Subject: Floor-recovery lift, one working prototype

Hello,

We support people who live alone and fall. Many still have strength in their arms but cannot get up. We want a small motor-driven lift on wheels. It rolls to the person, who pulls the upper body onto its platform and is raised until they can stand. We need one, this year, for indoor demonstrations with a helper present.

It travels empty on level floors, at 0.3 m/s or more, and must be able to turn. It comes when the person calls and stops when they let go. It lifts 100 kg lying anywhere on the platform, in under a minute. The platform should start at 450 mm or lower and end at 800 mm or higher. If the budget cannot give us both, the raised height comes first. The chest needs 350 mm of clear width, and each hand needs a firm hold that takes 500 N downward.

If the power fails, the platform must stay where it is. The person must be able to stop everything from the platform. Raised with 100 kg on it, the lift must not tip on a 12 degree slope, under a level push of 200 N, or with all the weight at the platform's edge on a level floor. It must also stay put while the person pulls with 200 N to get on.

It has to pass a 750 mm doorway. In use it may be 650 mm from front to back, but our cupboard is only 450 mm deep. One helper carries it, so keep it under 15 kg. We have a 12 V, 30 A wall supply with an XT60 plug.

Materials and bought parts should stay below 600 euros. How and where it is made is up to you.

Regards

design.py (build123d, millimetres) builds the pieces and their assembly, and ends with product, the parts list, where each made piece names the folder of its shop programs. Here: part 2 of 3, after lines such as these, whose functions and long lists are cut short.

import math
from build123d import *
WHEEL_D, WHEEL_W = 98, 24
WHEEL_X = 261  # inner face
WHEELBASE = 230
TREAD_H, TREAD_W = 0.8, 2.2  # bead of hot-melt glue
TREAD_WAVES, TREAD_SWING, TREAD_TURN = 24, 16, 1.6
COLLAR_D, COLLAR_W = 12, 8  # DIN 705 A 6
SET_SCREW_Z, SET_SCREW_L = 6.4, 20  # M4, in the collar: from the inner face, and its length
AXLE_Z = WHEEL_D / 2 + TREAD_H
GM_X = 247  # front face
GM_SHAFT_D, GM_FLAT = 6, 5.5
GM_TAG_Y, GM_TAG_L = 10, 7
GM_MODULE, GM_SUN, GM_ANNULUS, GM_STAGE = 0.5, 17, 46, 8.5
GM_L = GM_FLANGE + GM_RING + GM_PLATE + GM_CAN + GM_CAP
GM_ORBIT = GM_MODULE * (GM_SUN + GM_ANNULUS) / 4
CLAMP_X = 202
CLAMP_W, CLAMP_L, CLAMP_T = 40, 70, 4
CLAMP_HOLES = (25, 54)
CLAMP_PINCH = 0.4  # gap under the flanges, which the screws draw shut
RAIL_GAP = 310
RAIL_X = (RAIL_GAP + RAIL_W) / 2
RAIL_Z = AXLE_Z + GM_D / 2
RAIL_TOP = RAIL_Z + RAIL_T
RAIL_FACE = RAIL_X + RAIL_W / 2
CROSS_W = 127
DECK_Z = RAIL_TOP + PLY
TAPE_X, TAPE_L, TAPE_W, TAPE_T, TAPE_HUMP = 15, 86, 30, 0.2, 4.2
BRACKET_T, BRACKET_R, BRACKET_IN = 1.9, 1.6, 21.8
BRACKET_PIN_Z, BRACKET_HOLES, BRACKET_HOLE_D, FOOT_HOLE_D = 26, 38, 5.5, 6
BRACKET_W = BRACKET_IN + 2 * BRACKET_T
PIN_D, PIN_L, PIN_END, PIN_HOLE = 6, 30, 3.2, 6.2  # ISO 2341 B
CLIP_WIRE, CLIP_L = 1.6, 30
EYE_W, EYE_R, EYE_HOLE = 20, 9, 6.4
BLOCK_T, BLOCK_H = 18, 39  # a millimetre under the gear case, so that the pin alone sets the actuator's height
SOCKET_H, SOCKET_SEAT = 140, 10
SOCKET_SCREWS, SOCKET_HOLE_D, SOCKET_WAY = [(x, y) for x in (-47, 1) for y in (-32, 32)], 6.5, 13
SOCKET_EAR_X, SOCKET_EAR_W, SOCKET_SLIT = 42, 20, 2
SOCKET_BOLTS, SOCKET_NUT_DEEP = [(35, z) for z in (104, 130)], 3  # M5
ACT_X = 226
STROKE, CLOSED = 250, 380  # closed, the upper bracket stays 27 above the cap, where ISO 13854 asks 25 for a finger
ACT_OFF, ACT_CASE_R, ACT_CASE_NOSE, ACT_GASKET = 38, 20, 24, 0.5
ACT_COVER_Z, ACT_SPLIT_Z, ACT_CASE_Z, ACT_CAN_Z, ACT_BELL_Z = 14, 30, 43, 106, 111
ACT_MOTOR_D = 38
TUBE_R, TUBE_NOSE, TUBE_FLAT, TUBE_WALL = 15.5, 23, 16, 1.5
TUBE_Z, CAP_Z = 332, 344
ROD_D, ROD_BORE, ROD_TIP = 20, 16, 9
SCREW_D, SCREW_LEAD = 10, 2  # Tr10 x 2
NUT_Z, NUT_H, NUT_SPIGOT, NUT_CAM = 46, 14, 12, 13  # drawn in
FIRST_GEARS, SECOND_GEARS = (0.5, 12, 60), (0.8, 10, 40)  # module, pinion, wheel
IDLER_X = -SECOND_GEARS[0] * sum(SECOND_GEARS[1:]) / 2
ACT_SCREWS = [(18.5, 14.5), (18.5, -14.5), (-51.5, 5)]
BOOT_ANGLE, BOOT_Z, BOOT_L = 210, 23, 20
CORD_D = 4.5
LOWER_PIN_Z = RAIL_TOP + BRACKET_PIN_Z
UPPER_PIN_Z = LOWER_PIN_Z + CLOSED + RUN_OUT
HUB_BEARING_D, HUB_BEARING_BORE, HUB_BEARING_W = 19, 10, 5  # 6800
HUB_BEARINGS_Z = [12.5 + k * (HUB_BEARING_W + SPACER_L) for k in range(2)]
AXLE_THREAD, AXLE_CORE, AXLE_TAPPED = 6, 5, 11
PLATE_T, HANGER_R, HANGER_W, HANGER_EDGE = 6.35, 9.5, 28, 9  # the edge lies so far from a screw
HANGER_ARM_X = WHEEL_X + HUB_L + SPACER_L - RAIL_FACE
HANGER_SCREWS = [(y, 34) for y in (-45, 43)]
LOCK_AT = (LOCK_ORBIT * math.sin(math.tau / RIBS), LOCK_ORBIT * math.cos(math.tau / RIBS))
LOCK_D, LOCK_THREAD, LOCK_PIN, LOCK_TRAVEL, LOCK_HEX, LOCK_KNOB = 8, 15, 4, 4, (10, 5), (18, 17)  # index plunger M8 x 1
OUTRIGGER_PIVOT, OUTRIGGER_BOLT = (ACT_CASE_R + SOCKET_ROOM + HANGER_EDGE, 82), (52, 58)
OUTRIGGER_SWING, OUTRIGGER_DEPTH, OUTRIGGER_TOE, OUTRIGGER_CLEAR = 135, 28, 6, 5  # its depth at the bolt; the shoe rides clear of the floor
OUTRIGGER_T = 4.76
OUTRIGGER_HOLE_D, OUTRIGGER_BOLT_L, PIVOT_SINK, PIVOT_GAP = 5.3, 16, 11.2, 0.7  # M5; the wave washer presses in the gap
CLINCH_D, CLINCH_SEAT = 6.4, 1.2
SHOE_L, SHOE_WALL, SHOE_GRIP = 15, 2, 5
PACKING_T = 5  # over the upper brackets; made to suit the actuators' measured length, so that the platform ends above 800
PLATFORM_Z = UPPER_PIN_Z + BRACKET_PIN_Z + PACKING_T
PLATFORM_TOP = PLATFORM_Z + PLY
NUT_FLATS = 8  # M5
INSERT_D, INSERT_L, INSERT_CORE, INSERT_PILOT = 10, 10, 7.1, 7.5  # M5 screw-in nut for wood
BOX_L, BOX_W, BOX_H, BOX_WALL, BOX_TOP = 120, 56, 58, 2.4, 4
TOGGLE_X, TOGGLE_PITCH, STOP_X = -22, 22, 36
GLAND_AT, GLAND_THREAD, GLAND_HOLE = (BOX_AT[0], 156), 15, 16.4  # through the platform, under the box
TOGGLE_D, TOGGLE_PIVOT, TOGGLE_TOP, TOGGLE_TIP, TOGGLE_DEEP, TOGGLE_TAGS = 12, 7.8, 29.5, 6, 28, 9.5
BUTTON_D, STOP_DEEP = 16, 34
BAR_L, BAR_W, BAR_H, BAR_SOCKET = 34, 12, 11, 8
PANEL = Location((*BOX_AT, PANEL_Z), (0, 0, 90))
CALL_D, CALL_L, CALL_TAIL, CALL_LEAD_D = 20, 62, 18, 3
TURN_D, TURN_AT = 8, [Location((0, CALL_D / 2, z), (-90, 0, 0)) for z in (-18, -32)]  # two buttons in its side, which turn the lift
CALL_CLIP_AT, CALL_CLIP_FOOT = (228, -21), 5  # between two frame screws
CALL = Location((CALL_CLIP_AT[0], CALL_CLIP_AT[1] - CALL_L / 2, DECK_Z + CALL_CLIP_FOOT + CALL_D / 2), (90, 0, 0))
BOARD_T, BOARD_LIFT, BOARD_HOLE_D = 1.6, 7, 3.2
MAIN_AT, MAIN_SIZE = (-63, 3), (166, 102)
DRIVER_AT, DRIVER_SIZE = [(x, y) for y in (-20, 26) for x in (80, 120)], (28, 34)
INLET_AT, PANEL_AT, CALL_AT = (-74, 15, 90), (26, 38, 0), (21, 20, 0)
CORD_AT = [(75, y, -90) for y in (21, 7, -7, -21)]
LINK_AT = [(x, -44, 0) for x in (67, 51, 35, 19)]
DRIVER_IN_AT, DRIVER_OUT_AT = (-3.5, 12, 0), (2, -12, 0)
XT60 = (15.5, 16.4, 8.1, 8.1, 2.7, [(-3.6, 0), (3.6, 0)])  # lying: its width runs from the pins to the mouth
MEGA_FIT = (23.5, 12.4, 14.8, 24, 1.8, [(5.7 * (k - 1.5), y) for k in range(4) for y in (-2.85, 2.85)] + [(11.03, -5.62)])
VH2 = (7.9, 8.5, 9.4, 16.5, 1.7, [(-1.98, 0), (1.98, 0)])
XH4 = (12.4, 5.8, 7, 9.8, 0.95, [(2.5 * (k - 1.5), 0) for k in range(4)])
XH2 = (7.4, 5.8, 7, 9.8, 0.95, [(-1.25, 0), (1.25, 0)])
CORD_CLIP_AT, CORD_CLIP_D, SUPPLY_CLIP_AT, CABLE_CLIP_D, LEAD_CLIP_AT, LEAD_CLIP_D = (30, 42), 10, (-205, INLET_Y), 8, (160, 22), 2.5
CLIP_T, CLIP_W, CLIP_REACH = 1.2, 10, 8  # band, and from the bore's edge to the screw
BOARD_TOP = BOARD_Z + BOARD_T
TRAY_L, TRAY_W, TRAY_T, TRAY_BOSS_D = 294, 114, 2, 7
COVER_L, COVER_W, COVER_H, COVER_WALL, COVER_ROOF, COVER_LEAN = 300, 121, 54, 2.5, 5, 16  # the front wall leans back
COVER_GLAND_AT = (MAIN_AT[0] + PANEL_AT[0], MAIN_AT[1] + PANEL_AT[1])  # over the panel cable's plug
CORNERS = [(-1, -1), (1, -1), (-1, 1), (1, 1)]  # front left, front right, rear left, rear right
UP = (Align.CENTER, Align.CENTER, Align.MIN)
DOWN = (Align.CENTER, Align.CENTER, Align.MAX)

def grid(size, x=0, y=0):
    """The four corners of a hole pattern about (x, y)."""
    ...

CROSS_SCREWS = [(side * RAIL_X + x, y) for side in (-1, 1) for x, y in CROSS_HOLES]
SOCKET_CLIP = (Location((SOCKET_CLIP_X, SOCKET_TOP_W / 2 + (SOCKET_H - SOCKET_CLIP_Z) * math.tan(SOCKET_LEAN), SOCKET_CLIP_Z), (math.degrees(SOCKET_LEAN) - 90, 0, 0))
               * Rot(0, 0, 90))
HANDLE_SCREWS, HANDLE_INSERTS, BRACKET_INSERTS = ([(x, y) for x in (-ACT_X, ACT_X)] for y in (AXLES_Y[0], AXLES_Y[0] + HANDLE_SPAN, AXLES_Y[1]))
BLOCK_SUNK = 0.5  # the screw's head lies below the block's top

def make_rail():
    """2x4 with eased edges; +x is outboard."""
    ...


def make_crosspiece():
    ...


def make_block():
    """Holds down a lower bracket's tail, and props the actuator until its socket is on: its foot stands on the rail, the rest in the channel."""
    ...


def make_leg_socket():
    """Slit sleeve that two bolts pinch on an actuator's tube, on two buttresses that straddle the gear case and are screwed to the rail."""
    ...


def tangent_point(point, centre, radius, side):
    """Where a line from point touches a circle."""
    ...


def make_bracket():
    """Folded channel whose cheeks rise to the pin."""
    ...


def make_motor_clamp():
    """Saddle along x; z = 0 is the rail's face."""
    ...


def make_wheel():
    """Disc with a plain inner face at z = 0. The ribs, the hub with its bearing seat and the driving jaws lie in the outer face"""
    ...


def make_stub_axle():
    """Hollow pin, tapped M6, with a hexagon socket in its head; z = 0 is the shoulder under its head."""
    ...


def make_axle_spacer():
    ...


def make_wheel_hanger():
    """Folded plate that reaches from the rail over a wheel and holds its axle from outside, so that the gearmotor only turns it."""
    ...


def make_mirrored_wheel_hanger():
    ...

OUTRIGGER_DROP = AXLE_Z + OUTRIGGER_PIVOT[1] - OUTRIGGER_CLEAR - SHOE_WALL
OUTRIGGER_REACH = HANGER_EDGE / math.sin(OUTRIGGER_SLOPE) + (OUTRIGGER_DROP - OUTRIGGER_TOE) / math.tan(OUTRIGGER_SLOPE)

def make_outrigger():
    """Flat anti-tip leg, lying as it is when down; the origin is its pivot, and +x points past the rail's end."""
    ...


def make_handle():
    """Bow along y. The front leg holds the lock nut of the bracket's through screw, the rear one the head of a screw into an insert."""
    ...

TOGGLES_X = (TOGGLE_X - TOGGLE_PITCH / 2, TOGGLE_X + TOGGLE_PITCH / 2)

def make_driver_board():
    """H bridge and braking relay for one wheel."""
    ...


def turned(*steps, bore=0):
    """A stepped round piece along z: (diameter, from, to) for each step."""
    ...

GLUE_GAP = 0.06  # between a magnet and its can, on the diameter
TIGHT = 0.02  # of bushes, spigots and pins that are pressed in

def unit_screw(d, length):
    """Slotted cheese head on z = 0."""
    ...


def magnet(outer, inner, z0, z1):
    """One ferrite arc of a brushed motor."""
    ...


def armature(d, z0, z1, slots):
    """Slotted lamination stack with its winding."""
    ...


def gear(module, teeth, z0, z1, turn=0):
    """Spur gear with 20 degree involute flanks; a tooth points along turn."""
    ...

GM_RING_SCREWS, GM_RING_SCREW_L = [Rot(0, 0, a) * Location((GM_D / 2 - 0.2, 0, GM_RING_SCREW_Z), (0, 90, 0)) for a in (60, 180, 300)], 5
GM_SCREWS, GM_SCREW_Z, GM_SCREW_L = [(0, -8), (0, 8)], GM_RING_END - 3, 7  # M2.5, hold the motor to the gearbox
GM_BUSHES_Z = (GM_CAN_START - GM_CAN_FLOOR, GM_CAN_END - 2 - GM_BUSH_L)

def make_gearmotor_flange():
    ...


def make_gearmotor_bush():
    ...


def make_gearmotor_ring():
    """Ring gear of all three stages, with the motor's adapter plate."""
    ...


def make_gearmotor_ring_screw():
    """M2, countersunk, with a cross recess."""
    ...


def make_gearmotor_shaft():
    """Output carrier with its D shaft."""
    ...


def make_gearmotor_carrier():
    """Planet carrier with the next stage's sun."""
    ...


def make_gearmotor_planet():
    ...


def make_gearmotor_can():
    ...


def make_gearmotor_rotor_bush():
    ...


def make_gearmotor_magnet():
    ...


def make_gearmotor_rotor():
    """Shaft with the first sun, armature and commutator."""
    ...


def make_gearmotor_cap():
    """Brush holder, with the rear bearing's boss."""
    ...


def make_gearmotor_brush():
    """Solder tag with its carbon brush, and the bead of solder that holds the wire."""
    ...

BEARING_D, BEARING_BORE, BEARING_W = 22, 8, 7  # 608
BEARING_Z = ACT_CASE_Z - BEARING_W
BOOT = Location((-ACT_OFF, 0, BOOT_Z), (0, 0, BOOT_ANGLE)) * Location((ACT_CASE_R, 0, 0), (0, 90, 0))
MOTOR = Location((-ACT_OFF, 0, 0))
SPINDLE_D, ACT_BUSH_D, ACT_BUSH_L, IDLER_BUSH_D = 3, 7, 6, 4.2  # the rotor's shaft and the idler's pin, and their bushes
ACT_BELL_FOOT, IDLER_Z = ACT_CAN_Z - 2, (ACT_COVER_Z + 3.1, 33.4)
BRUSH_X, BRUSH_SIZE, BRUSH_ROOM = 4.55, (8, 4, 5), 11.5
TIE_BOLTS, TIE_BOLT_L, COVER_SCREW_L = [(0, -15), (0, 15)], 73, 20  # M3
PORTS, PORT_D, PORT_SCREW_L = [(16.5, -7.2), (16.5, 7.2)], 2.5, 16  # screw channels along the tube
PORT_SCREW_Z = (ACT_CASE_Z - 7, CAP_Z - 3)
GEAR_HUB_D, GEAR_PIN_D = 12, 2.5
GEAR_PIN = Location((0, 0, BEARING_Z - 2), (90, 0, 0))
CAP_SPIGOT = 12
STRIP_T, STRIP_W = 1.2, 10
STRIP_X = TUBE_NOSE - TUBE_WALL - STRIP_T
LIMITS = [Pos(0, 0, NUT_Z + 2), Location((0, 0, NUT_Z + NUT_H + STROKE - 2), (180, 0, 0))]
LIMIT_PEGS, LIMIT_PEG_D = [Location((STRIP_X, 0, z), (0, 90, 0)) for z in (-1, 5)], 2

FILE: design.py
def case_outline(inset=0):
    with BuildSketch() as outline:
        with Locations((-ACT_OFF, 0)):
            Circle(ACT_CASE_R - inset)
            Rectangle(ACT_OFF + ACT_CASE_NOSE - inset, 2 * (ACT_CASE_R - inset), align=(Align.MIN, Align.CENTER))
        fillet(outline.vertices().group_by(Axis.X)[-1], 6 - inset)
        if inset:
            with Locations(*ACT_SCREWS):
                Circle(4.2, mode=Mode.SUBTRACT)
    return outline.sketch


def tube_outline(inset=0):
    """Round toward the motor, with a lobe for the limit switches."""
    x, y = tangent_point((TUBE_NOSE, TUBE_FLAT / 2), (0, 0), TUBE_R, 1)
    with BuildSketch() as outline:
        with BuildLine():
            Polyline((x, y), (TUBE_NOSE, TUBE_FLAT / 2), (TUBE_NOSE, -TUBE_FLAT / 2), (x, -y))
            ThreePointArc((x, -y), (-TUBE_R, 0), (x, y))
        make_face()
        fillet(outline.vertices().group_by(Axis.X)[-1], 3)
        if inset:
            offset(amount=-inset)
    return outline.sketch


def tube_bore():
    """With a groove in the lobe for the switch strip, between the two screw channels."""
    with BuildSketch() as bore:
        add(tube_outline(TUBE_WALL))
        with Locations((STRIP_X - 1.2, 0)):
            Rectangle(TUBE_NOSE, 2 * TUBE_R, align=(Align.MIN, Align.CENTER), mode=Mode.SUBTRACT)
            Rectangle(1.2, STRIP_W - 2, align=(Align.MIN, Align.CENTER))
        with Locations((TUBE_NOSE - TUBE_WALL, 0)):
            Rectangle(STRIP_T + 0.05, STRIP_W + 0.1, align=(Align.MAX, Align.CENTER))
        with Locations(*PORTS):
            Circle(2.8, mode=Mode.SUBTRACT)
    return bore.sketch


def make_actuator_cover():
    """Gear cover with the lower eye."""
    with BuildPart() as cover:
        extrude(Pos(0, 0, ACT_COVER_Z) * case_outline(), ACT_SPLIT_Z - ACT_COVER_Z)
        fillet(cover.edges().group_by(Axis.Z)[0], 1.5)
        extrude(Pos(0, 0, ACT_COVER_Z + 3) * case_outline(2), ACT_SPLIT_Z, mode=Mode.SUBTRACT)
        with BuildSketch(Plane.XZ):
            Circle(EYE_R)
            Rectangle(2 * EYE_R, ACT_COVER_Z, align=(Align.CENTER, Align.MIN))
            Circle(EYE_HOLE / 2, mode=Mode.SUBTRACT)
        extrude(amount=EYE_W / 2, both=True)
        with Locations(*[Location((x, y, ACT_COVER_Z), (180, 0, 0)) for x, y in ACT_SCREWS]):
            CounterBoreHole(1.6, 3, 3)
        with Locations((IDLER_X, 0, ACT_COVER_Z + 1)):
            Cylinder(SPINDLE_D / 2, 3, align=UP, mode=Mode.SUBTRACT)
        with Locations(BOOT):
            Cylinder(3.5, 6, mode=Mode.SUBTRACT)
    return cover.part


def make_actuator_gasket():
    with BuildPart() as gasket:
        extrude(Pos(0, 0, ACT_SPLIT_Z) * case_outline(), ACT_GASKET)
        extrude(Pos(0, 0, ACT_SPLIT_Z) * case_outline(2), ACT_GASKET, mode=Mode.SUBTRACT)
        with Locations(*ACT_SCREWS):
            Hole(1.6)
    return gasket.part


def make_actuator_case():
    """Carries the motor, the tube, the idler's pin and the screw's bearing."""
    low = ACT_SPLIT_Z + ACT_GASKET
    with BuildPart() as case:
        extrude(Pos(0, 0, low) * case_outline(), ACT_CASE_Z - low)
        chamfer(case.edges().group_by(Axis.Z)[-1], 0.5)
        extrude(Pos(0, 0, low) * case_outline(2), 3, mode=Mode.SUBTRACT)
        with Locations((0, 0, ACT_CASE_Z)):
            CounterBoreHole(8, (BEARING_D - TIGHT) / 2, BEARING_W)
        with Locations((-ACT_OFF, 0, ACT_CASE_Z)):
            Cylinder(ACT_MOTOR_D / 2 - 1.5, 2, align=UP)  # centres the can
            CounterBoreHole(SPINDLE_D / 2 + 0.5, ACT_BUSH_D / 2, ACT_BUSH_L)
            with Locations(*TIE_BOLTS):
                Hole(1.5, 8)
        with Locations(*[Location((x, y, low), (180, 0, 0)) for x, y in PORTS]):
            CounterBoreHole(PORT_D / 2 + 0.1, PORT_D, PORT_SCREW_Z[0] - low)
        with Locations(*[(x, y, low) for x, y in [*ACT_SCREWS, (IDLER_X, 0)]]):
            Cylinder(1.5, 9, align=UP, mode=Mode.SUBTRACT)
    return case.part


def make_actuator_boot():
    """Ribbed strain relief along z, on a square collar."""
    with BuildPart() as boot:
        add(turned((9, -4, -3), (7, -3, 0), (6.2, 0, BOOT_L), *[(10 - 0.7 * k, 6.2 + 3 * k, 8 + 3 * k) for k in range(5)]))
        with BuildSketch():
            RectangleRounded(11, 11, 2.5)
        extrude(amount=5)
        Hole(CORD_D / 2 + 0.1)
    return boot.part


def make_actuator_motor_gasket():
    return turned((ACT_MOTOR_D, ACT_CASE_Z, ACT_CASE_Z + ACT_GASKET), bore=ACT_MOTOR_D - 3)


def make_actuator_can():
    return turned((ACT_MOTOR_D, ACT_CASE_Z + ACT_GASKET, ACT_CAN_Z), bore=ACT_MOTOR_D - 3)


def make_actuator_bell():
    """The motor's end shield, with two brush boxes."""
    _, wide, high = BRUSH_SIZE
    hanging = (Align.MIN, Align.CENTER, Align.MAX)
    with BuildPart() as bell:
        add(turned((ACT_MOTOR_D, ACT_CAN_Z, ACT_BELL_Z), (ACT_MOTOR_D - 3, ACT_BELL_FOOT, ACT_CAN_Z), (12, ACT_BELL_Z, ACT_BELL_Z + 3)))
        fillet(bell.edges().filter_by_position(Axis.Z, ACT_BELL_Z, ACT_BELL_Z).sort_by(SortBy.LENGTH)[-1], 1.5)
        with Locations(*[(x, y, ACT_BELL_Z) for x, y in TIE_BOLTS]):
            Hole(1.6)
        with Locations((0, 0, ACT_BELL_FOOT)):
            with PolarLocations(BRUSH_X + 1, 2):
                Box(BRUSH_ROOM, wide + 2, high + 1, align=hanging)
            with PolarLocations(BRUSH_X, 2):
                Box(BRUSH_ROOM, wide + 0.05, high + 0.05, align=hanging, mode=Mode.SUBTRACT)
            Cylinder(ACT_BUSH_D / 2, ACT_BUSH_L, align=UP, mode=Mode.SUBTRACT)
            Cylinder(SPINDLE_D / 2 + 0.5, ACT_BELL_Z - ACT_BELL_FOOT, align=UP, mode=Mode.SUBTRACT)
    return bell.part


def make_actuator_brush():
    """Carbon block with its spring behind it."""
    with BuildPart() as brush:
        with Locations(Location((BRUSH_X, 0, ACT_BELL_FOOT - BRUSH_SIZE[2] / 2), (0, 90, 0))):
            Box(*reversed(BRUSH_SIZE), align=UP)
            Cylinder(1.7, BRUSH_ROOM, align=UP)
    return brush.part


def make_actuator_rotor_bush():
    return turned((ACT_BUSH_D + TIGHT, 0, ACT_BUSH_L), bore=SPINDLE_D + 0.04)


def make_actuator_magnet():
    return magnet(ACT_MOTOR_D - 3 - GLUE_GAP, 26, 54, 92)


def make_actuator_rotor():
    module, pinion, _ = FIRST_GEARS
    with BuildPart() as rotor:
        add(turned((SPINDLE_D, 18, ACT_BELL_Z - 0.1), (9, ACT_BELL_FOOT - 8, ACT_BELL_FOOT - 0.1)))
        add(armature(25, 56, 90, 7))
        add(gear(module, pinion, 17.5, 23))
    return rotor.part


def make_actuator_idler():
    """Compound gear: wheel of the first stage, pinion of the second."""
    with BuildPart() as idler:
        add(gear(FIRST_GEARS[0], FIRST_GEARS[2], 18, 22, 180 / FIRST_GEARS[2]))
        add(gear(SECOND_GEARS[0], SECOND_GEARS[1], 22, IDLER_Z[1]))
        add(turned((8, IDLER_Z[0], 18)))
        Hole(IDLER_BUSH_D / 2)
    return idler.part


def make_actuator_idler_bush():
    return turned((IDLER_BUSH_D + TIGHT, *IDLER_Z), bore=SPINDLE_D + 0.04)


def make_actuator_idler_pin():
    return turned((SPINDLE_D, ACT_COVER_Z + 1, ACT_SPLIT_Z + 9))


def make_actuator_gear():
    """Output wheel, on the screw's end."""
    module, _, wheel = SECOND_GEARS
    with BuildPart() as output:
        add(gear(module, wheel, 24, 32, 180 / wheel))
        add(turned((GEAR_HUB_D, 32, BEARING_Z)))
        Hole(BEARING_BORE / 2)
        with Locations(GEAR_PIN):
            Cylinder(GEAR_PIN_D / 2, 2 * GEAR_HUB_D, mode=Mode.SUBTRACT)
    return output.part


def make_actuator_gear_pin():
    return turned((GEAR_PIN_D + TIGHT, -GEAR_HUB_D / 2, GEAR_HUB_D / 2))


def make_actuator_screw():
    """Lead screw with its thrust collar and the stop washer on its tip."""
    tip = NUT_Z + NUT_H + NUT_SPIGOT + STROKE
    with BuildPart() as screw:
        add(turned((BEARING_BORE, 23.5, ACT_CASE_Z), (12, ACT_CASE_Z, NUT_Z), (SCREW_D, NUT_Z, tip), (ROD_BORE - 0.6, tip, tip + 3), (6, tip + 3, tip + 6)))
        with Locations(GEAR_PIN):
            Cylinder(GEAR_PIN_D / 2, GEAR_HUB_D, mode=Mode.SUBTRACT)
    return screw.part


def make_actuator_bearing_inner():
    return turned((12.5, BEARING_Z, ACT_CASE_Z), bore=BEARING_BORE)


def make_actuator_bearing_outer():
    return turned((BEARING_D, BEARING_Z, ACT_CASE_Z), bore=12.6)


def make_actuator_nut():
    """Slides in the tube, which keeps it from turning; its flat side trips the limit switches."""
    with BuildPart() as nut:
        extrude(Pos(0, 0, NUT_Z) * tube_outline(TUBE_WALL + 0.15), NUT_H, dir=(0, 0, 1))
        split(bisect_by=Plane.YZ.offset(NUT_CAM), keep=Keep.BOTTOM)
        chamfer(nut.faces().sort_by(Axis.X)[-1].edges().filter_by(Axis.Y), 1)
        add(turned((ROD_BORE, NUT_Z + NUT_H, NUT_Z + NUT_H + NUT_SPIGOT)))
        Hole(SCREW_D / 2 + 0.1)
    return nut.part


def make_actuator_rod():
    """Tube with a solid end for the upper eye."""
    with BuildPart() as rod:
        add(turned((ROD_D, NUT_Z + NUT_H, CLOSED + ROD_TIP)))
        chamfer(rod.edges().group_by(Axis.Z)[-1], 1)
        with Locations((0, 0, CLOSED - 14)):
            Cylinder(ROD_BORE / 2, CLOSED, align=DOWN, mode=Mode.SUBTRACT)
        with Locations(Location((0, 0, CLOSED), (90, 0, 0))):
            Cylinder(EYE_HOLE / 2, 2 * ROD_D, mode=Mode.SUBTRACT)
    return rod.part


def make_actuator_tube():
    with BuildPart() as tube:
        extrude(Pos(0, 0, ACT_CASE_Z) * tube_outline(), TUBE_Z - ACT_CASE_Z, dir=(0, 0, 1))
        extrude(tube_bore(), TUBE_Z, dir=(0, 0, 1), mode=Mode.SUBTRACT)
        with Locations(*[(x, y, TUBE_Z) for x, y in PORTS]):
            Hole(PORT_D / 2)
    return tube.part


def make_actuator_cap():
    """Closes the tube and guides the rod."""
    with BuildPart() as cap:
        extrude(Pos(0, 0, TUBE_Z) * tube_outline(), CAP_Z - TUBE_Z, dir=(0, 0, 1))
        fillet(cap.edges().group_by(Axis.Z)[-1], 1)
        extrude(Pos(0, 0, TUBE_Z) * tube_bore(), CAP_SPIGOT, dir=(0, 0, -1))
        with Locations((0, 0, CAP_Z)):
            CounterBoreHole(ROD_D / 2 + 0.05, ROD_D / 2 + 2.5, 3)
            with Locations(*PORTS):
                CounterBoreHole(PORT_D / 2 + 0.1, PORT_D - 0.15, CAP_Z - PORT_SCREW_Z[1], CAP_Z - TUBE_Z)
    return cap.part


def make_actuator_wiper():
    return turned((ROD_D + 5 + TIGHT, CAP_Z - 3, CAP_Z), bore=ROD_D)


def make_actuator_strip():
    """Carries the two limit switches; their wires are left out"""
    with BuildPart() as strip:
        with Locations((STRIP_X, 0, ACT_CASE_Z)):
            Box(STRIP_T, STRIP_W, TUBE_Z - CAP_SPIGOT - ACT_CASE_Z, align=(Align.MIN, Align.CENTER, Align.MIN))
        with Locations(*LIMITS), Locations(*LIMIT_PEGS):
            Hole(LIMIT_PEG_D / 2)
    return strip.part


def make_actuator_limit_switch():
    """Microswitch with its reversing diode; z = 0 is the plunger, drawn pressed."""
    with BuildPart() as switch:
        with Locations((STRIP_X, 0, 2)):
            Box(6.5, 5.8, 12.8, align=(Align.MAX, Align.CENTER, Align.CENTER))
        with Locations((NUT_CAM + 0.05, 0, 0)):
            Box(2, 2.9, 1.2, align=(Align.MIN, Align.CENTER, Align.CENTER))
        with Locations((STRIP_X - 2, 0, 8)):
            Cylinder(1.8, 8, align=UP)
        with Locations(*LIMIT_PEGS):
            Cylinder((LIMIT_PEG_D + TIGHT) / 2, STRIP_T, align=UP)
    return switch.part


# ---- Wheel bearings, locks and outrigger shoes
def make_hub_bearing_inner():
    return turned((12.9, 0, HUB_BEARING_W), bore=HUB_BEARING_BORE)


def make_hub_bearing_outer():
    return turned((HUB_BEARING_D, 0, HUB_BEARING_W), bore=13.4)


def make_drive_collar():
    """Shaft collar, tapped M4 along +x."""
    with BuildPart() as collar:
        add(turned((COLLAR_D, -COLLAR_W / 2, COLLAR_W / 2), bore=GM_SHAFT_D + 0.02))
        chamfer(collar.edges().filter_by(GeomType.CIRCLE), 0.4)
        Cylinder(2, COLLAR_D, rotation=(0, 90, 0), align=UP, mode=Mode.SUBTRACT)
    return collar.part


def make_lock_body():
    """z = 0 is the hexagon's underside."""
    with BuildPart() as body:
        Cylinder(LOCK_D / 2, LOCK_THREAD, align=DOWN)
        chamfer(body.edges().group_by(Axis.Z)[0], 0.6)
        add(make_nut(LOCK_PIN, *LOCK_HEX))
        Hole(LOCK_PIN / 2 + 0.03)
    return body.part


def make_lock_pin():
    """Sprung pin with its knob, standing out."""
    low, r, high = LOCK_HEX[1] + 0.3, LOCK_KNOB[0] / 2, LOCK_KNOB[1]
    with BuildPart() as pin:
        add(turned((LOCK_PIN, -LOCK_THREAD - LOCK_TRAVEL, low)))
        chamfer(pin.edges().group_by(Axis.Z)[0], 0.3)
        with BuildSketch(Plane.XZ):
            with BuildLine():
                neck = Spline((0.62 * r, low), (0.94 * r, low + 0.55 * high), tangents=((-0.1, 1), (1, 0.9)))
                rim = ThreePointArc(neck @ 1, (r, low + 0.65 * high), (0.93 * r, low + 0.76 * high))
                crown = Spline(rim @ 1, (0, low + high), tangents=((-0.6, 0.5), (-1, 0)))
                Polyline(crown @ 1, (0, low), neck @ 0)
            make_face()
        revolve(axis=Axis.Z)
    return pin.part


def make_shoe():
    """Rubber channel along -x; y = 0 is the outrigger's sole."""
    with BuildPart() as shoe:
        with Locations((0, -SHOE_WALL)):
            Box(SHOE_L, SHOE_WALL + SHOE_GRIP, OUTRIGGER_T + 2 * SHOE_WALL, align=(Align.MAX, Align.MIN, Align.CENTER))
        fillet(shoe.edges().filter_by(Axis.X).group_by(Axis.Y)[0], SHOE_WALL)
        Box(SHOE_L, SHOE_GRIP, OUTRIGGER_T, align=(Align.MAX, Align.MIN, Align.CENTER), mode=Mode.SUBTRACT)
    return shoe.part


# ---- Switches
def make_toggle_body():
    """Case, bush and three tabs; z = 0 is the panel's back, and the lever swings along y."""
    with BuildPart() as body:
        Box(17.5, 29, TOGGLE_DEEP - 8, align=DOWN)
        add(turned((TOGGLE_D, 0, 12)))
        with Locations((0, 0, 3)):
            Cylinder(4.35, 10, align=UP, mode=Mode.SUBTRACT)
        with Locations((0, 0, -TOGGLE_DEEP)):
            with GridLocations(0, TOGGLE_TAGS, 1, 3):
                Box(6.3, 0.8, 8, align=UP)
    return body.part


def make_toggle_lever():
    with BuildPart() as lever:
        with Locations((0, 0, TOGGLE_PIVOT)):
            Sphere(4.3)
            Cone(2, TOGGLE_TIP / 2, TOGGLE_TOP - BAR_SOCKET - TOGGLE_PIVOT, align=UP)
        with Locations((0, 0, TOGGLE_TOP)):
            Cylinder(TOGGLE_TIP / 2, BAR_SOCKET, align=DOWN)
        fillet(lever.edges().group_by(Axis.Z)[-1], 1)
    return lever.part


def make_call_body():
    """Grip of the hand unit, tapering to its lead; z = 0 is the thumb's end."""
    with BuildPart() as body:
        Cylinder(CALL_D / 2, CALL_L, align=DOWN)
        fillet(body.edges().group_by(Axis.Z)[-1], 2)
        with Locations((0, 0, -CALL_L)):
            Cone(CALL_LEAD_D, CALL_D / 2, CALL_TAIL, align=DOWN)
        with Locations((0, 0, -CALL_L - CALL_TAIL)):
            Cylinder(CALL_LEAD_D / 2 + 0.1, CALL_TAIL, align=UP, mode=Mode.SUBTRACT)
        Hole(6.1, 9.5)
        with Locations(*TURN_AT):
            Hole(TURN_D / 2 + 0.1, 5)
    return body.part


def make_call_button():
    with BuildPart() as button:
        add(turned((12, -7, 1)))
        fillet(button.edges().group_by(Axis.Z)[-1], 0.5)
    return button.part


def make_turn_button():
    with BuildPart() as button:
        add(turned((TURN_D, -3.5, 1)))
        fillet(button.edges().group_by(Axis.Z)[-1], 0.5)
    return button.part


def make_stop_body():
    """Collar and threaded barrel; z = 0 is the panel's front."""
    with BuildPart() as body:
        add(turned((20, 0, 5), (BUTTON_D, -9.5, 0)))
        fillet(body.edges().group_by(Axis.Z)[-1], 1.2)
        with Locations((0, 0, 5)):
            Hole(6.7, 12)
    return body.part

def make_stop_contacts():
    """Clips on the barrel's end."""
    with BuildPart() as contacts:
        with Locations((0, 0, -9.5)):
            Box(18, 18, STOP_DEEP - 15.5, align=DOWN)
        with Locations((0, 0, -STOP_DEEP)):
            with GridLocations(0, 13, 1, 2):
                Box(2.8, 0.5, 6, align=UP)
    return contacts.part


def make_stop_head():
    with BuildPart() as head:
        add(turned((30, 13, 27)))
        fillet(head.edges().group_by(Axis.Z)[-1], 7)
        fillet(head.edges().group_by(Axis.Z)[0], 1.5)
        add(turned((13.2, -3, 13)))
    return head.part


def make_gland():
    """M16 gland with its dome nut; z = 0 is the wall's outside."""
    with BuildPart() as gland:
        add(turned((18, 14, 23)))
        fillet(gland.edges().group_by(Axis.Z)[-1], 3)
        add(turned((BUTTON_D, -GLAND_THREAD, 14)))
        for flats, z0, z1 in ((19, 0, 5.5), (19, 6.5, 14.5)):
            with BuildSketch(Plane.XY.offset(z0)):
                RegularPolygon(flats / 2, 6, major_radius=False)
            extrude(amount=z1 - z0)
        Hole(4.6)
    return gland.part


# ---- Connectors, fasteners and small parts
def make_socket(length, width, height, _, pin_hole, pins):
    """Shrouded header with a key slot and solder pins."""
    with BuildPart() as socket:
        Box(length, width, height, align=UP)
        with Locations(*pins):
            Cylinder(pin_hole / 2 - 0.15, 2 * BOARD_T, align=DOWN)
        with Locations((0, 0, 2)):
            Box(length - 1.6, width - 1.6, height, align=UP, mode=Mode.SUBTRACT)
            with Locations((0, -width / 2)):
                Box(2, 2, height, align=UP, mode=Mode.SUBTRACT)
    return socket.part


def make_inlet():
    """XT60PW: a shroud that lies on the board with its mouth toward +y, and two pins bent down behind it."""
    length, width, height, _, pin_hole, pins = XT60
    with BuildPart() as inlet:
        with Locations((0, -2)):
            Box(length, width + 2, height, align=(Align.CENTER, Align.MIN, Align.MIN))
        with Locations((0, width, height / 2)):
            Box(length - 1.6, 8, height - 1.6, align=(Align.CENTER, Align.MAX, Align.CENTER), mode=Mode.SUBTRACT)
        with Locations(*pins):
            Cylinder(pin_hole / 2 - 0.15, 2 * BOARD_T, align=DOWN)
            with Locations((0, width / 2, height / 2)):
                Cylinder(1.75, width - 2, rotation=(90, 0, 0))
    return inlet.part


def make_plug(length, width, height, mated, *_):
    with BuildPart() as plug:
        with Locations((0, 0, 2)):
            Box(length - 1.6, width - 1.6, mated - 2, align=UP)
            with Locations((0, 0.8 - width / 2)):
                Box(1.8, 1.6, mated - 2, align=UP)  # key
        with Locations((0, 0, mated)):
            Box(length, width, 1, align=DOWN)  # finger grip
    return plug.part


def cross_recess(d):
    """The room of a cross-recess driver's tip, down from z = 0."""
    with BuildPart() as tip:
        Cone(0.15 * d, 0.6 * d, 0.6 * d, align=DOWN)
        with BuildSketch():
            Rectangle(2 * d, d / 4)
            Rectangle(d / 4, 2 * d)
        extrude(amount=-d, mode=Mode.INTERSECT)
    return tip.part


def make_wood_screw(d, length):
    with BuildPart() as screw:
        with BuildSketch(Plane.XZ):
            Polygon((0, 0), (d, 0), (d / 2, -d / 2), (d / 2, 1.2 * d - length), (0.15, -length), (0, -length), align=None)
        revolve(axis=Axis.Z)
        add(cross_recess(d), mode=Mode.SUBTRACT)
    return screw.part


def make_pan_screw(d, length, head, high, pointed=True):
    taper, tip = (0.8 * d, 0.1 * d) if pointed else (0.6, d / 2 - 0.6)
    with BuildPart() as screw:
        with BuildSketch(Plane.XZ) as section:
            Polygon((0, high), (head / 2, high), (head / 2, 0), (d / 2, 0), (d / 2, taper - length), (tip, -length), (0, -length), align=None)
            fillet(section.vertices().group_by(Axis.Y)[-1].sort_by(Axis.X)[-1], high / 2)
        revolve(axis=Axis.Z)
        with Locations((0, 0, high)):
            add(cross_recess(d), mode=Mode.SUBTRACT)
    return screw.part


def make_nut(d, flats, high, collar=0):
    """Hexagon nut on z = 0; a collar holds the nylon ring of a lock nut."""
    with BuildPart() as nut:
        with BuildSketch():
            RegularPolygon(flats / 2, 6, major_radius=False)
        extrude(amount=high)
        if collar:
            Cylinder(0.47 * flats, high + collar, align=UP)
        Hole(d / 2)
    return nut.part


def make_cap_screw(d, length, head, key):
    with BuildPart() as screw:
        add(turned((head, 0, d), (d, -length, 0)))
        chamfer(screw.edges().group_by(Axis.Z)[0] + screw.edges().group_by(Axis.Z)[-1], d / 10)
        with BuildSketch(Plane.XY.offset(d)):
            RegularPolygon(key / 2, 6, major_radius=False)
        extrude(amount=-d / 2, mode=Mode.SUBTRACT)
    return screw.part


def make_set_screw(d, length):
    with BuildPart() as screw:
        Cylinder(d / 2, length, align=DOWN)
        chamfer(screw.edges().group_by(Axis.Z)[0], 0.12 * d)
        with BuildSketch():
            RegularPolygon(d / 4, 6, major_radius=False)
        extrude(amount=-0.6 * d, mode=Mode.SUBTRACT)
    return screw.part


def make_sunk_screw(d, length, head, key):
    with BuildPart() as screw:
        Cylinder(d / 2, length, align=DOWN)
        chamfer(screw.edges().group_by(Axis.Z)[0], d / 10)
        Cone(d / 2, head / 2, (head - d) / 2, align=DOWN)
        with BuildSketch():
            RegularPolygon(key / 2, 6, major_radius=False)
        extrude(amount=-0.4 * d, mode=Mode.SUBTRACT)
    return screw.part


def make_button_screw(d, length, head, high, key):
    with BuildPart() as screw:
        with BuildSketch(Plane.XZ):
            with BuildLine():
                Polyline((0.4 * d, high), (0, high), (0, -length), (0.4 * d, -length), (d / 2, d / 10 - length), (d / 2, 0), (head / 2, 0), (head / 2, 0.5))
                RadiusArc((head / 2, 0.5), (0.4 * d, high), -d)
            make_face()
        revolve(axis=Axis.Z)
        with BuildSketch(Plane.XY.offset(high)):
            RegularPolygon(key / 2, 6, major_radius=False)
        extrude(amount=-0.35 * d, mode=Mode.SUBTRACT)
    return screw.part


def make_insert():
    """Screw-in nut, flush with the wood at z = 0; its outer thread cuts its own way."""
    with BuildPart() as insert:
        Cylinder(INSERT_D / 2, INSERT_L, align=DOWN)
        chamfer(insert.edges().group_by(Axis.Z)[0], (INSERT_D - INSERT_CORE) / 2)
        Hole(2.5)
        with BuildSketch():
            RegularPolygon(2.6, 6, major_radius=False)
        extrude(amount=-3.5, mode=Mode.SUBTRACT)
    return insert.part


def make_call_clip():
    """Open snap clip; the hand unit lies along y."""
    with BuildPart() as clip:
        with BuildSketch(Plane.XZ):
            Rectangle(14, CALL_CLIP_FOOT + 2, align=(Align.CENTER, Align.MIN))
            with Locations((0, CALL_CLIP_FOOT + CALL_D / 2)):
                Circle(CALL_D / 2 + 1.5)
                Circle(CALL_D / 2, mode=Mode.SUBTRACT)
                Rectangle(CALL_D - 1.2, CALL_D, align=(Align.CENTER, Align.MIN), mode=Mode.SUBTRACT)
        extrude(amount=8, both=True)
        with Locations((0, 0, CALL_CLIP_FOOT)):
            CounterSinkHole(2, 3.5, CALL_CLIP_FOOT, 90)
    return clip.part


def make_clevis_pin():
    with BuildPart() as pin:
        add(turned((PIN_D, -PIN_L, 0), (10, 0, 2)))
        chamfer(pin.edges().group_by(Axis.Z)[0] + pin.edges().group_by(Axis.Z)[-1], 0.8)
        with Locations(Location((0, 0, PIN_END - PIN_L), (0, 90, 0))):
            Cylinder(CLIP_WIRE / 2 + 0.05, 2 * PIN_D, mode=Mode.SUBTRACT)
    return pin.part


def make_r_clip():
    """The straight leg lies along x, through the pin at the origin."""
    grip = (PIN_D + CLIP_WIRE) / 2 + 0.05
    loop, bend, y = 2.4 * CLIP_WIRE, 2 * CLIP_WIRE, 3.2 * CLIP_WIRE
    x = math.sqrt((grip + bend) ** 2 - y ** 2)
    back = -x - math.sqrt((bend + loop) ** 2 - (y - loop) ** 2)
    f, g = loop / (loop + bend), grip / (grip + bend)
    tip = CLIP_L + back - loop - CLIP_WIRE / 2
    with BuildPart() as clip:
        with BuildLine() as wire:
            Line((tip, 0), (back, 0))
            a = TangentArc((back, 0), (back + f * (-x - back), loop + f * (y - loop)), tangent=(-1, 0))
            b = TangentArc(a @ 1, (-g * x, g * y), tangent=a % 1)
            c = TangentArc(b @ 1, (g * x, g * y), tangent=b % 1)
            TangentArc(c @ 1, (x + 0.77 * bend, y - 0.64 * bend), tangent=c % 1)
        with BuildSketch(Plane((tip, 0, 0), z_dir=(-1, 0, 0))):
            Circle(CLIP_WIRE / 2)
        sweep(path=wire.line)
    return clip.part


def make_p_clip(d):
    """Drawn closed: the cable runs along y above x = 0."""
    screw = d / 2 + CLIP_REACH
    with BuildPart() as clip:
        with BuildSketch(Plane.XZ):
            Rectangle(screw + CLIP_W / 2, 2 * CLIP_T, align=Align.MIN)
            with Locations((0, d / 2 + CLIP_T)):
                Circle(d / 2 + CLIP_T)
                Circle(d / 2, mode=Mode.SUBTRACT)
        extrude(amount=CLIP_W / 2, both=True)
        with Locations((screw, 0)):
            Hole(2.2)
    return clip.part


def make_tape():
    """Stuck on the crosspiece's edge (y = 0), humped over the motor wires."""
    line = [(-TAPE_L / 2, 0), (-20, 0), (-5, -TAPE_HUMP), (5, -TAPE_HUMP), (20, 0), (TAPE_L / 2, 0)]
    with BuildPart() as tape:
        with BuildSketch():
            with BuildLine():
                FilletPolyline(*line, radius=8)
                FilletPolyline(*[(x, y - TAPE_T) for x, y in line], radius=8)
                for x in (-TAPE_L / 2, TAPE_L / 2):
                    Line((x, 0), (x, -TAPE_T))
            make_face()
        extrude(amount=TAPE_W, dir=(0, 0, 1))
    return tape.part


def make_tread():
    """One bead of glue that zigzags round the rim; z = 0 is the middle of the wheel."""
    radius, pitch = WHEEL_D / 2, math.pi * WHEEL_D / TREAD_WAVES
    wave = FilletPolyline((0, 0), (pitch / 4, TREAD_SWING), (3 * pitch / 4, -TREAD_SWING), (pitch, 0), radius=TREAD_TURN).wire()
    steps = [(e.position_at(k / n), e.tangent_at(k / n)) for e, n in zip(wave.order_edges(), (1, 5, 2, 5, 1)) for k in range(n)]
    sections = []
    for k in range(TREAD_WAVES):
        for at, way in steps:
            angle = (at.X + k * pitch) / radius
            out, along = Vector(math.cos(angle), math.sin(angle)), Vector(-math.sin(angle), math.cos(angle))
            middle, side = out * radius + (0, 0, at.Y), out.cross(along * way.X + (0, 0, way.Y)) * TREAD_W / 2
            sections.append(Wire([Edge.make_three_point_arc(middle - side, middle + out * TREAD_H, middle + side), Edge.make_line(middle + side, middle - side)]))
    with BuildPart() as tread:
        add(Solid.make_loft(sections, ruled=True))
    return tread.part


# ======== Cables
WIRE_D, LINK_D, PANEL_CABLE_D, CORE_D = 1.5, 3.2, 9, 2
COIL_R, COIL_TURNS = 15.5, 20  # the panel cable's spiral, 180 long when closed
HANK_AT, HANK_RADII, HANK_TURNS = (191, 0), (20, 44), 13  # the call lead's spare length
RISE, FALL = (0, 0, 1), (0, 0, -1)


def cable(d, finish, points, body="base"):
    """points: (x, y, z), or (x, y, z, direction), or (x, y, z, direction, body); a direction that is left out follows the neighbours."""
    spots = [Vector(p[:3]) for p in points]
    through = []
    for k, p in enumerate(points):
        way = Vector(p[3]) if len(p) > 3 else (spots[k] - spots[k - 1]).normalized() + (spots[k + 1] - spots[k]).normalized()
        through.append([p[4] if len(p) > 4 else body, [round(v, 2) for v in spots[k]], [round(v, 3) for v in way.normalized()]])
    return {"d": d, "finish": finish, "through": through}


def plug_top(board_at, socket_at, connector, aside=0):
    return board_at[0] + socket_at[0] + aside, board_at[1] + socket_at[1], BOARD_TOP + connector[3]


def spiral(centre, radii, z0, z1, turns, start=0):
    """Points a quarter turn apart, each with its direction, that wind upward and anticlockwise from the angle start."""
    (a, b), climb = radii, (z1 - z0) / (math.tau * turns)
    angles = [k * math.pi / 2 for k in range(round(4 * turns) + 1)]
    return [(centre[0] + a * math.cos(t + start), centre[1] + b * math.sin(t + start), z0 + climb * t, (-a * math.sin(t + start), b * math.cos(t + start), climb)) for t in angles]


def motor_wires():
    """A red and a blue wire from each gearmotor, across the underside, up under the tape and in under the cover to its driver."""
    sags = {  # corner, and the side of the tag: colour, points on the way
        (0, -1): ("red", [(-130, -112, 58), (-113, -66, 76), (-78, -43, 86), (-36, -35, 91), (-5, -48, 93)]),
        (0, 1): ("blue", [(-139, -99, 54), (-124, -79, 66), (-97, -55, 82), (-51, -40, 90), (-8, -48, 95)]),
        (1, -1): ("blue", [(132, -108, 64), (102, -87, 82), (62, -70, 92), (34, -63, 95)]),
        (1, 1): ("red", [(140, -100, 56), (106, -88, 78), (67, -74, 89), (36, -66, 92)]),
        (2, -1): ("red", [(-136, 100, 54), (-118, 78, 64), (-92, 55, 76), (-38, 12, 90), (-7, -37, 92)]),
        (2, 1): ("blue", [(-137, 116, 54), (-116, 73, 66), (-81, 24, 80), (-36, -24, 94), (-4, -49, 97)]),
        (3, -1): ("blue", [(134, 92, 62), (92, 51, 80), (51, -10, 92), (26, -46, 96)]),
        (3, 1): ("red", [(140, 121, 56), (110, 96, 70), (70, 54, 86), (40, -8, 91), (21, -46, 93)]),
    }
    edge, wires = -CROSS_W / 2, []
    for (corner, tag), (colour, sag) in sags.items():
        side, end = CORNERS[corner]
        x = TAPE_X + (-2.7, 2.7, -0.9, 0.9)[corner]
        out = 1.2 if colour == "blue" else 3
        socket = plug_top(DRIVER_AT[corner], DRIVER_OUT_AT, XH2, 1.25 if colour == "blue" else -1.25)
        wires.append(cable(WIRE_D, "#b02838 plastic" if colour == "red" else "#202c78 plastic", [
            (side * (GM_X - GM_L - GM_TAG_L), end * WHEELBASE / 2 + tag * GM_TAG_Y, AXLE_Z, (-side, 0, 0)), *sag,
            (x + 2 * side, edge + (2 if end > 0 else -0.5), RAIL_TOP - 4.5 - out), (x, edge - out, RAIL_TOP + 1, RISE), (x, edge - out, DECK_Z - 1, RISE),
            (x, edge + 6, DECK_Z + TRAY_T + out, (0, 1, 0)), (x + 14, edge + 13 - 1.6 * corner, DECK_Z + 3 + out), (x + 45, edge + 18 - 1.6 * corner, DECK_Z + 14 + out),
            (socket[0] - 6, socket[1] - 7, socket[2] + 8 + out), (*socket, FALL)]))
    return wires


def actuator_cords():
    """From each boot, through the loose hank behind the crosspiece and the clip, to the main board."""
    hanks = [
        [(-138, -82, 154), (-120, -55, 168), (-92, -5, 188), (-58, 50, 188), (-56, 95, 160), (-68, 130, 143), (-52, 162, 138), (-14, 176, 138), (6, 140, 142), (23, 98, 148), (3, 74, 154), (-18, 96, 152), (-20, 140, 146), (0, 168, 144), (22, 146, 138), (27, 100, 130)],
        [(133, -132, 152), (120, -105, 152), (112, -72, 162), (104, -42, 178), (92, 0, 180), (70, 58, 178), (86, 105, 146), (117, 132, 140), (99, 160, 138), (73, 139, 138), (58, 100, 142), (36, 85, 156), (20, 112, 163), (24, 157, 148), (45, 172, 140), (62, 146, 134), (42, 100, 130)],
        [(-124, 147, 148), (-93, 163, 142), (-74, 188, 138), (-53, 197, 136), (-34, 180, 134), (-24, 150, 132), (-4, 116, 130), (20, 88, 126)],
        [(132, 94, 150), (116, 122, 148), (88, 150, 150), (60, 165, 152), (27, 183, 148), (-6, 200, 146), (-24, 184, 145), (-13, 146, 138), (20, 104, 124)],
    ]
    cords = []
    for (side, end), hank, socket_at, (i, j) in zip(CORNERS, hanks, CORD_AT, [(-1, 1), (1, 1), (-1, -1), (1, -1)]):
        boot = Location((side * ACT_X, end * WHEELBASE / 2, LOWER_PIN_Z), (0, 0, 90 - 90 * side)) * BOOT
        way = tuple(Plane(boot).z_dir)
        x, y, z = CORD_CLIP_AT[0] + 2 * i, CORD_CLIP_AT[1], DECK_Z + CLIP_T + CORD_CLIP_D / 2 + 2 * j
        socket = plug_top(MAIN_AT, socket_at, VH2)
        reach = (y - socket[1]) / 5  # the longer ones swing wider
        cords.append(cable(CORD_D, "black rubber", [
            (*(boot * Pos(0, 0, -3)).position, way), (*(boot * Pos(0, 0, BOOT_L)).position, way), *hank,
            (x, COVER_W / 2 + 6, z, (0, -1, 0)), (x, y - 8, z, (0, -1, 0)), (x + 8 + reach, socket[1] - 6 + reach, socket[2] - 6),
            (socket[0] + 14, socket[1], socket[2] + 15, (-1, 0, 0)), (*socket, FALL)]))
    return cords


def driver_links():
    """Four cores to each driver: supply, ground and two inputs."""
    links = []
    for k, (driver_at, socket_at) in enumerate(zip(DRIVER_AT, LINK_AT)):
        a, b = plug_top(MAIN_AT, socket_at, XH4), plug_top(driver_at, DRIVER_IN_AT, XH4)
        z = a[2] + 14 + (LINK_D + 0.3) * k  # the longer ones pass over the shorter
        way = Vector(b[0] - 60, b[1] - a[1] - 5).normalized()
        links.append(cable(LINK_D, "grey plastic", [
            (*a, RISE), (a[0] + 14, a[1] + 5, z, (1, 0, 0)), (50, a[1] + 5, z, (1, 0, 0)), (b[0] - 14 * way.X, b[1] - 14 * way.Y, z, tuple(way)), (*b, FALL)]))
    return links


def call_lead():
    """Four cores from the main board, out under the cover and through a clip and the hank to the hand unit."""
    socket, (x, y), z = plug_top(MAIN_AT, CALL_AT, XH4), LEAD_CLIP_AT, DECK_Z + CLIP_T + LEAD_CLIP_D / 2
    tail = (CALL * Pos(0, 0, -CALL_L - CALL_TAIL)).position
    hank = spiral(HANK_AT, HANK_RADII, z, z + CALL_LEAD_D * HANK_TURNS, HANK_TURNS - 0.5, math.pi)
    return cable(CALL_LEAD_D, "white plastic", [
        (*socket, RISE), (socket[0] + 16, socket[1] + 8, socket[2] + 16), (20, 46, socket[2] + 16), (100, 51, socket[2] + 8), (134, 49, socket[2]), (140, 32, z + 7),
        (COVER_L / 2, y, z + 1, (1, 0, 0)), (x + CLIP_W / 2 - 1, y, z, (1, 0, 0)), *hank, (tail.X - 18, tail.Y + 8, tail.Z + 14), (tail.X - 8, tail.Y + 20, tail.Z + 4), (*tail, (0, -1, 0))])


def panel_cables():
    """The six-core cable to the switch box, and its cores inside. From a clip on the rear right socket it rises as a spiral, which takes up the stroke."""
    socket = plug_top(MAIN_AT, PANEL_AT, MEGA_FIT)
    clip = (Pos(ACT_X, WHEELBASE / 2, RAIL_TOP) * SOCKET_CLIP * Pos(0, 0, CLIP_T + CABLE_CLIP_D / 2)).position
    coil = spiral(GLAND_AT, (COIL_R, COIL_R), clip.Z + PANEL_CABLE_D, PLATFORM_Z - 60, COIL_TURNS)
    half = len(coil) // 2
    main = cable(PANEL_CABLE_D, "black rubber", [
        (*socket, RISE), (*socket[:2], DECK_Z + COVER_H + 26, RISE), (socket[0] + 42, socket[1] + 12, clip.Z + 6), (150, 124, clip.Z + 4),
        (clip.X - 22, clip.Y, clip.Z, (1, 0, 0)), (clip.X + CLIP_W / 2, clip.Y, clip.Z, (1, 0, 0)), *coil[:half], *[(*point, "platform") for point in coil[half:]],
        (*GLAND_AT, PLATFORM_Z - 26, RISE, "platform"), (*GLAND_AT, PLATFORM_TOP, RISE, "platform")])
    tab = lambda a, b, deep: tuple((PANEL * Pos(a, b, -deep)).position)
    toggle = lambda k, n: tab(TOGGLES_X[k], n * TOGGLE_TAGS, BOX_TOP + TOGGLE_DEEP)
    stop = lambda n: tab(STOP_X, 6.5 * n, STOP_DEEP)
    cores = [("red", toggle(1, 1)), ("black", toggle(1, -1)), ("brown", toggle(0, 0)), ("blue", toggle(1, 0)), ("yellow", stop(1)), ("white", stop(-1))]
    wires = []
    for k, (colour, end) in enumerate(cores):
        start = (GLAND_AT[0] + 2.4 * math.cos(k * math.tau / len(cores)), GLAND_AT[1] + 2.4 * math.sin(k * math.tau / len(cores)), PLATFORM_TOP)
        wires.append(cable(CORE_D, f"{colour} plastic", [(*start, RISE), (*end, RISE)], "platform"))
    for colour, a, b, drop in (("red", toggle(1, 1), toggle(0, -1), 14), ("black", toggle(1, -1), toggle(0, 1), 17)):
        wires.append(cable(CORE_D, f"{colour} plastic", [(*a, FALL), ((a[0] + b[0]) / 2, (a[1] + b[1]) / 2, a[2] - drop), (*b, RISE)], "platform"))
    return [main, *wires]


if __name__ == "__main__":
    over = (180, 0, 0)
    outboard = lambda side: (0, 0, 90 - 90 * side)
    on = lambda board_at, socket_at: Location((board_at[0] + socket_at[0], board_at[1] + socket_at[1], BOARD_TOP), (0, 0, socket_at[2]))
    drives = [Location((i * GM_X, j * WHEELBASE / 2, AXLE_Z), (0, 90 * i, 0)) * Rot(0, 0, 90 + 90 * i) for i, j in CORNERS]
    clamps = [Location((i * CLAMP_X, j * WHEELBASE / 2, RAIL_Z), over) for i, j in CORNERS]
    feet = [Location((i * ACT_X, j * WHEELBASE / 2, RAIL_TOP), outboard(i)) for i, j in CORNERS]
    heads = [Location((i * ACT_X, j * WHEELBASE / 2, PLATFORM_Z - PACKING_T), outboard(i)) * Rot(*over) for i, j in CORNERS]
    lifts = [foot * Pos(0, 0, BRACKET_PIN_Z) for foot in feet]
    pins, foot_pins = ([Location((i * ACT_X, j * WHEELBASE / 2 - BRACKET_W / 2, z), (90, 0, 90 + 90 * i)) for i, j in CORNERS] for z in (UPPER_PIN_Z, LOWER_PIN_Z))
    pinches = [Location((x, -SOCKET_EAR_W / 2, z), (90, 0, 0)) for x, z in SOCKET_BOLTS]
    inserts = [Pos(*at, PLATFORM_TOP) for at in HANDLE_INSERTS] + [Location((*at, PLATFORM_Z), over) for at in BRACKET_INSERTS]
    glands = [Location((*GLAND_AT, PLATFORM_Z), over), Pos(*COVER_GLAND_AT, DECK_Z + COVER_H)]
    coil_clip = feet[3] * SOCKET_CLIP
    wheels = [drive * Pos(0, 0, WHEEL_X - GM_X) for drive in drives]
    hangers = [Location((i * RAIL_FACE, j * WHEELBASE / 2, AXLE_Z), outboard(i)) for i, j in CORNERS]
    on_hangers = lambda x, y, z: [Location((i * (RAIL_FACE + x), j * (WHEELBASE / 2 + y), AXLE_Z + z), (0, 90 * i, 0)) for i, j in CORNERS]
    locks, pivots, bolts = on_hangers(HANGER_ARM_X + PLATE_T, *LOCK_AT), on_hangers(0, *OUTRIGGER_PIVOT), on_hangers(0, *OUTRIGGER_BOLT)
    outriggers = [Location(Plane(at.position, (0, j, 0), (j, 0, 0))) * Rot(0, 0, OUTRIGGER_SWING) for at, (_, j) in zip(on_hangers(PLATE_T + OUTRIGGER_T / 2, *OUTRIGGER_PIVOT), CORNERS)]
    pair = [Rot(0, 0, 0), Rot(0, 0, 180)]
    links = [on(MAIN_AT, at) for at in LINK_AT] + [on(at, DRIVER_IN_AT) for at in DRIVER_AT]

    rail, block, bracket, motor_clamp, wheel, tread, handle = make_rail(), make_block(), make_bracket(), make_motor_clamp(), make_wheel(), make_tread(), make_handle()
    driver_board, clevis_pin, r_clip = make_driver_board(), make_clevis_pin(), make_r_clip()
    clamp_screw, frame_screw, block_screw, box_screw = make_wood_screw(4, 25), make_wood_screw(6, 45), make_wood_screw(5, 70), make_wood_screw(3.5, 16)
    foot_screw, socket_screw, short_screw, board_screw = make_pan_screw(5.5, 32, 10.5, 4.6), make_pan_screw(5.5, 38, 10.5, 4.6), make_pan_screw(4.2, 13, 8, 3.5), make_pan_screw(2.9, 19, 5.5, 2.4)
    handle_screw, handle_rear_screw, bracket_rear_screw = (make_pan_screw(5, length, 9.5, 3.7, pointed=False) for length in (50, 30, 16))
    lock_nut = make_nut(5, NUT_FLATS, 4.7, collar=1.5)
    carrier, toggle_body, toggle_lever, toggle_nut = make_gearmotor_carrier(), make_toggle_body(), make_toggle_lever(), make_nut(TOGGLE_D, 14, 2.5)

    def copies(piece, places, *inner):
        return [place * at * piece for place in places for at in inner or [Location()]]

    assembly = Compound(children=[
        *[Location((i * RAIL_X, 0, RAIL_Z), outboard(i)) * rail for i in (-1, 1)],  # Rail
        Location((0, 0, RAIL_TOP)) * make_crosspiece(),  # Crosspiece-1
        *[Location((x, y, DECK_Z)) * frame_screw for x, y in CROSS_SCREWS],  # Frame screw
        Location((TAPE_X, -CROSS_W / 2, RAIL_TOP)) * make_tape(),  # Tape-1
        *copies(motor_clamp, clamps),  # Motor clamp
        *copies(clamp_screw, clamps, *[Pos(x, y, CLAMP_PINCH + CLAMP_T) for x, y in grid(CLAMP_HOLES)]),  # Clamp screw
        *copies(wheel, wheels),  # Wheel
        *copies(tread, wheels, Location((0, 0, WHEEL_W / 2), (0, 0, -90 / TREAD_WAVES))),  # Tread
        *copies(make_drive_collar(), wheels, Pos(0, 0, SET_SCREW_Z)),  # Drive collar
        *copies(make_set_screw(4, SET_SCREW_L), wheels, Location((GM_FLAT - GM_SHAFT_D / 2 + SET_SCREW_L, 0, SET_SCREW_Z), (0, 90, 0))),  # Wheel set screw
        *copies(make_stub_axle(), wheels, Pos(0, 0, HUB_BEARINGS_Z[0])),  # Stub axle
        *copies(make_hub_bearing_inner(), wheels, *[Pos(0, 0, z) for z in HUB_BEARINGS_Z]),  # Wheel bearing inner ring
        *copies(make_hub_bearing_outer(), wheels, *[Pos(0, 0, z) for z in HUB_BEARINGS_Z]),  # Wheel bearing outer ring
        *copies(make_axle_spacer(), wheels, *[Pos(0, 0, z + HUB_BEARING_W) for z in HUB_BEARINGS_Z]),  # Axle spacer
        *copies(make_button_screw(AXLE_THREAD, 16, 10.5, 3.3, 4), on_hangers(HANGER_ARM_X + PLATE_T, 0, 0)),  # Axle screw
        *copies(make_wheel_hanger(), hangers[::3]),  # Wheel hanger
        *copies(make_mirrored_wheel_hanger(), hangers[1:3]),  # Mirrored wheel hanger
        *copies(frame_screw, [at for both in zip(*[on_hangers(PLATE_T, *place) for place in HANGER_SCREWS]) for at in both]),  # Hanger screw
        *copies(make_lock_body(), locks),  # Wheel lock
        *copies(make_lock_pin(), locks, Pos(0, 0, LOCK_TRAVEL)),  # Wheel lock pin
        *copies(make_nut(LOCK_D, 13, 4), locks, Location((0, 0, -PLATE_T), over)),  # Wheel lock nut
        *copies(make_outrigger(), outriggers),  # Outrigger
        *copies(make_shoe(), outriggers, Pos(OUTRIGGER_REACH, -OUTRIGGER_DROP)),  # Outrigger shoe
        *copies(make_sunk_screw(5, 20, PIVOT_SINK, 3), pivots, Rot(*over)),  # Outrigger pivot screw
        *copies(turned((10, 0, 0.5), bore=5.3), pivots, Pos(0, 0, PLATE_T + OUTRIGGER_T)),  # Outrigger wave washer
        *copies(lock_nut, pivots, Pos(0, 0, PLATE_T + OUTRIGGER_T + PIVOT_GAP)),  # Outrigger pivot nut
        *copies(make_cap_screw(5, OUTRIGGER_BOLT_L, 8.5, 4), bolts, Pos(0, 0, PLATE_T)),  # Outrigger bolt
        *copies(turned((8.7, 0, 2), (CLINCH_D, -0.9, 0), bore=5), bolts, Rot(*over)),  # Outrigger clinch nut
        *copies(make_gearmotor_flange(), drives),  # Gearmotor flange
        *copies(make_gearmotor_bush(), drives),  # Gearmotor bush
        *copies(make_gearmotor_ring(), drives),  # Gearmotor ring gear
        *copies(make_gearmotor_ring_screw(), drives, *GM_RING_SCREWS),  # Gearmotor ring screw
        *copies(make_gearmotor_shaft(), drives),  # Gearmotor shaft
        *copies(carrier, drives, Pos(0, 0, -GM_STAGE)),  # Gearmotor second carrier
        *copies(carrier, drives, Pos(0, 0, -2 * GM_STAGE)),  # Gearmotor first carrier
        *copies(make_gearmotor_planet(), drives, *[Rot(0, 0, a) * Pos(GM_ORBIT, 0, -k * GM_STAGE) for k in range(3) for a in (0, 120, 240)]),  # Gearmotor planet
        *copies(make_gearmotor_can(), drives),  # Gearmotor can
        *copies(unit_screw(2.5, GM_SCREW_L), drives, *[Pos(x, y, GM_SCREW_Z) for x, y in GM_SCREWS]),  # Gearmotor screw
        *copies(make_gearmotor_magnet(), drives, *pair),  # Gearmotor magnet
        *copies(make_gearmotor_rotor(), drives),  # Gearmotor rotor

        *copies(make_gearmotor_rotor_bush(), drives, *[Pos(0, 0, z) for z in GM_BUSHES_Z]),  # Gearmotor rotor bush
        *copies(make_gearmotor_cap(), drives),  # Gearmotor end cap
        *copies(make_gearmotor_brush(), drives, *pair),  # Gearmotor brush
        *copies(bracket, feet + heads),  # Bracket
        *copies(foot_screw, feet, Pos(0, 0, BRACKET_T)),  # Foot screw
        *copies(block, feet, Pos(RAIL_GAP / 2 - ACT_X, 0, 0)),  # Block
        *copies(block_screw, feet, Pos(-BRACKET_HOLES, 0, BLOCK_H - BLOCK_SUNK)),  # Block screw
        *copies(make_leg_socket(), feet),  # Leg socket
        *copies(socket_screw, feet, *[Pos(x, y, SOCKET_SEAT) for x, y in SOCKET_SCREWS]),  # Socket screw
        *copies(make_cap_screw(5, 25, 8.5, 4), feet, *pinches),  # Pinch screw
        *copies(lock_nut, feet, *[at * Location((0, 0, SOCKET_NUT_DEEP - SOCKET_EAR_W), (180, 0, 30)) for at in pinches]),  # Pinch nut
        *copies(clevis_pin, pins),  # Clevis pin
        *copies(r_clip, pins, Pos(0, 0, PIN_END - PIN_L)),  # R-clip
        *copies(clevis_pin, foot_pins),  # Foot clevis pin
        *copies(r_clip, foot_pins, Pos(0, 0, PIN_END - PIN_L)),  # Foot R-clip
        *copies(make_actuator_cover(), lifts),  # Actuator gear cover
        *copies(make_actuator_gasket(), lifts),  # Actuator gasket
        *copies(make_actuator_case(), lifts),  # Actuator gear case
        *copies(unit_screw(3, COVER_SCREW_L), lifts, *[Location((x, y, ACT_COVER_Z + 3), over) for x, y in ACT_SCREWS]),  # Actuator cover screw
        *copies(unit_screw(3, TIE_BOLT_L), lifts, *[MOTOR * Pos(x, y, ACT_BELL_Z) for x, y in TIE_BOLTS]),  # Actuator tie bolt
        *copies(unit_screw(PORT_D, PORT_SCREW_L), lifts, *[Location((x, y, z), (turn, 0, 0)) for x, y in PORTS for z, turn in zip(PORT_SCREW_Z, (180, 0))]),  # Actuator tube screw
        *copies(make_actuator_boot(), lifts, BOOT),  # Actuator cord boot
        *copies(make_actuator_motor_gasket(), lifts, MOTOR),  # Actuator motor gasket
        *copies(make_actuator_can(), lifts, MOTOR),  # Actuator motor can
        *copies(make_actuator_bell(), lifts, MOTOR),  # Actuator end shield
        *copies(make_actuator_magnet(), lifts, *[MOTOR * turn for turn in pair]),  # Actuator magnet
        *copies(make_actuator_brush(), lifts, *[MOTOR * turn for turn in pair]),  # Actuator brush
        *copies(make_actuator_rotor(), lifts, MOTOR),  # Actuator rotor
        *copies(make_actuator_rotor_bush(), lifts, MOTOR * Pos(0, 0, ACT_CASE_Z - ACT_BUSH_L), MOTOR * Pos(0, 0, ACT_BELL_FOOT)),  # Actuator rotor bush
        *copies(make_actuator_idler_bush(), lifts, Pos(IDLER_X, 0)),  # Actuator idler bush
        *copies(make_actuator_idler(), lifts, Pos(IDLER_X, 0)),  # Actuator idler gear
        *copies(make_actuator_idler_pin(), lifts, Pos(IDLER_X, 0)),  # Actuator idler pin
        *copies(make_actuator_gear(), lifts),  # Actuator output gear
        *copies(make_actuator_gear_pin(), lifts, GEAR_PIN),  # Actuator gear pin
        *copies(make_actuator_screw(), lifts),  # Actuator lead screw
        *copies(make_actuator_bearing_inner(), lifts),  # Actuator bearing inner ring
        *copies(make_actuator_bearing_outer(), lifts),  # Actuator bearing outer ring
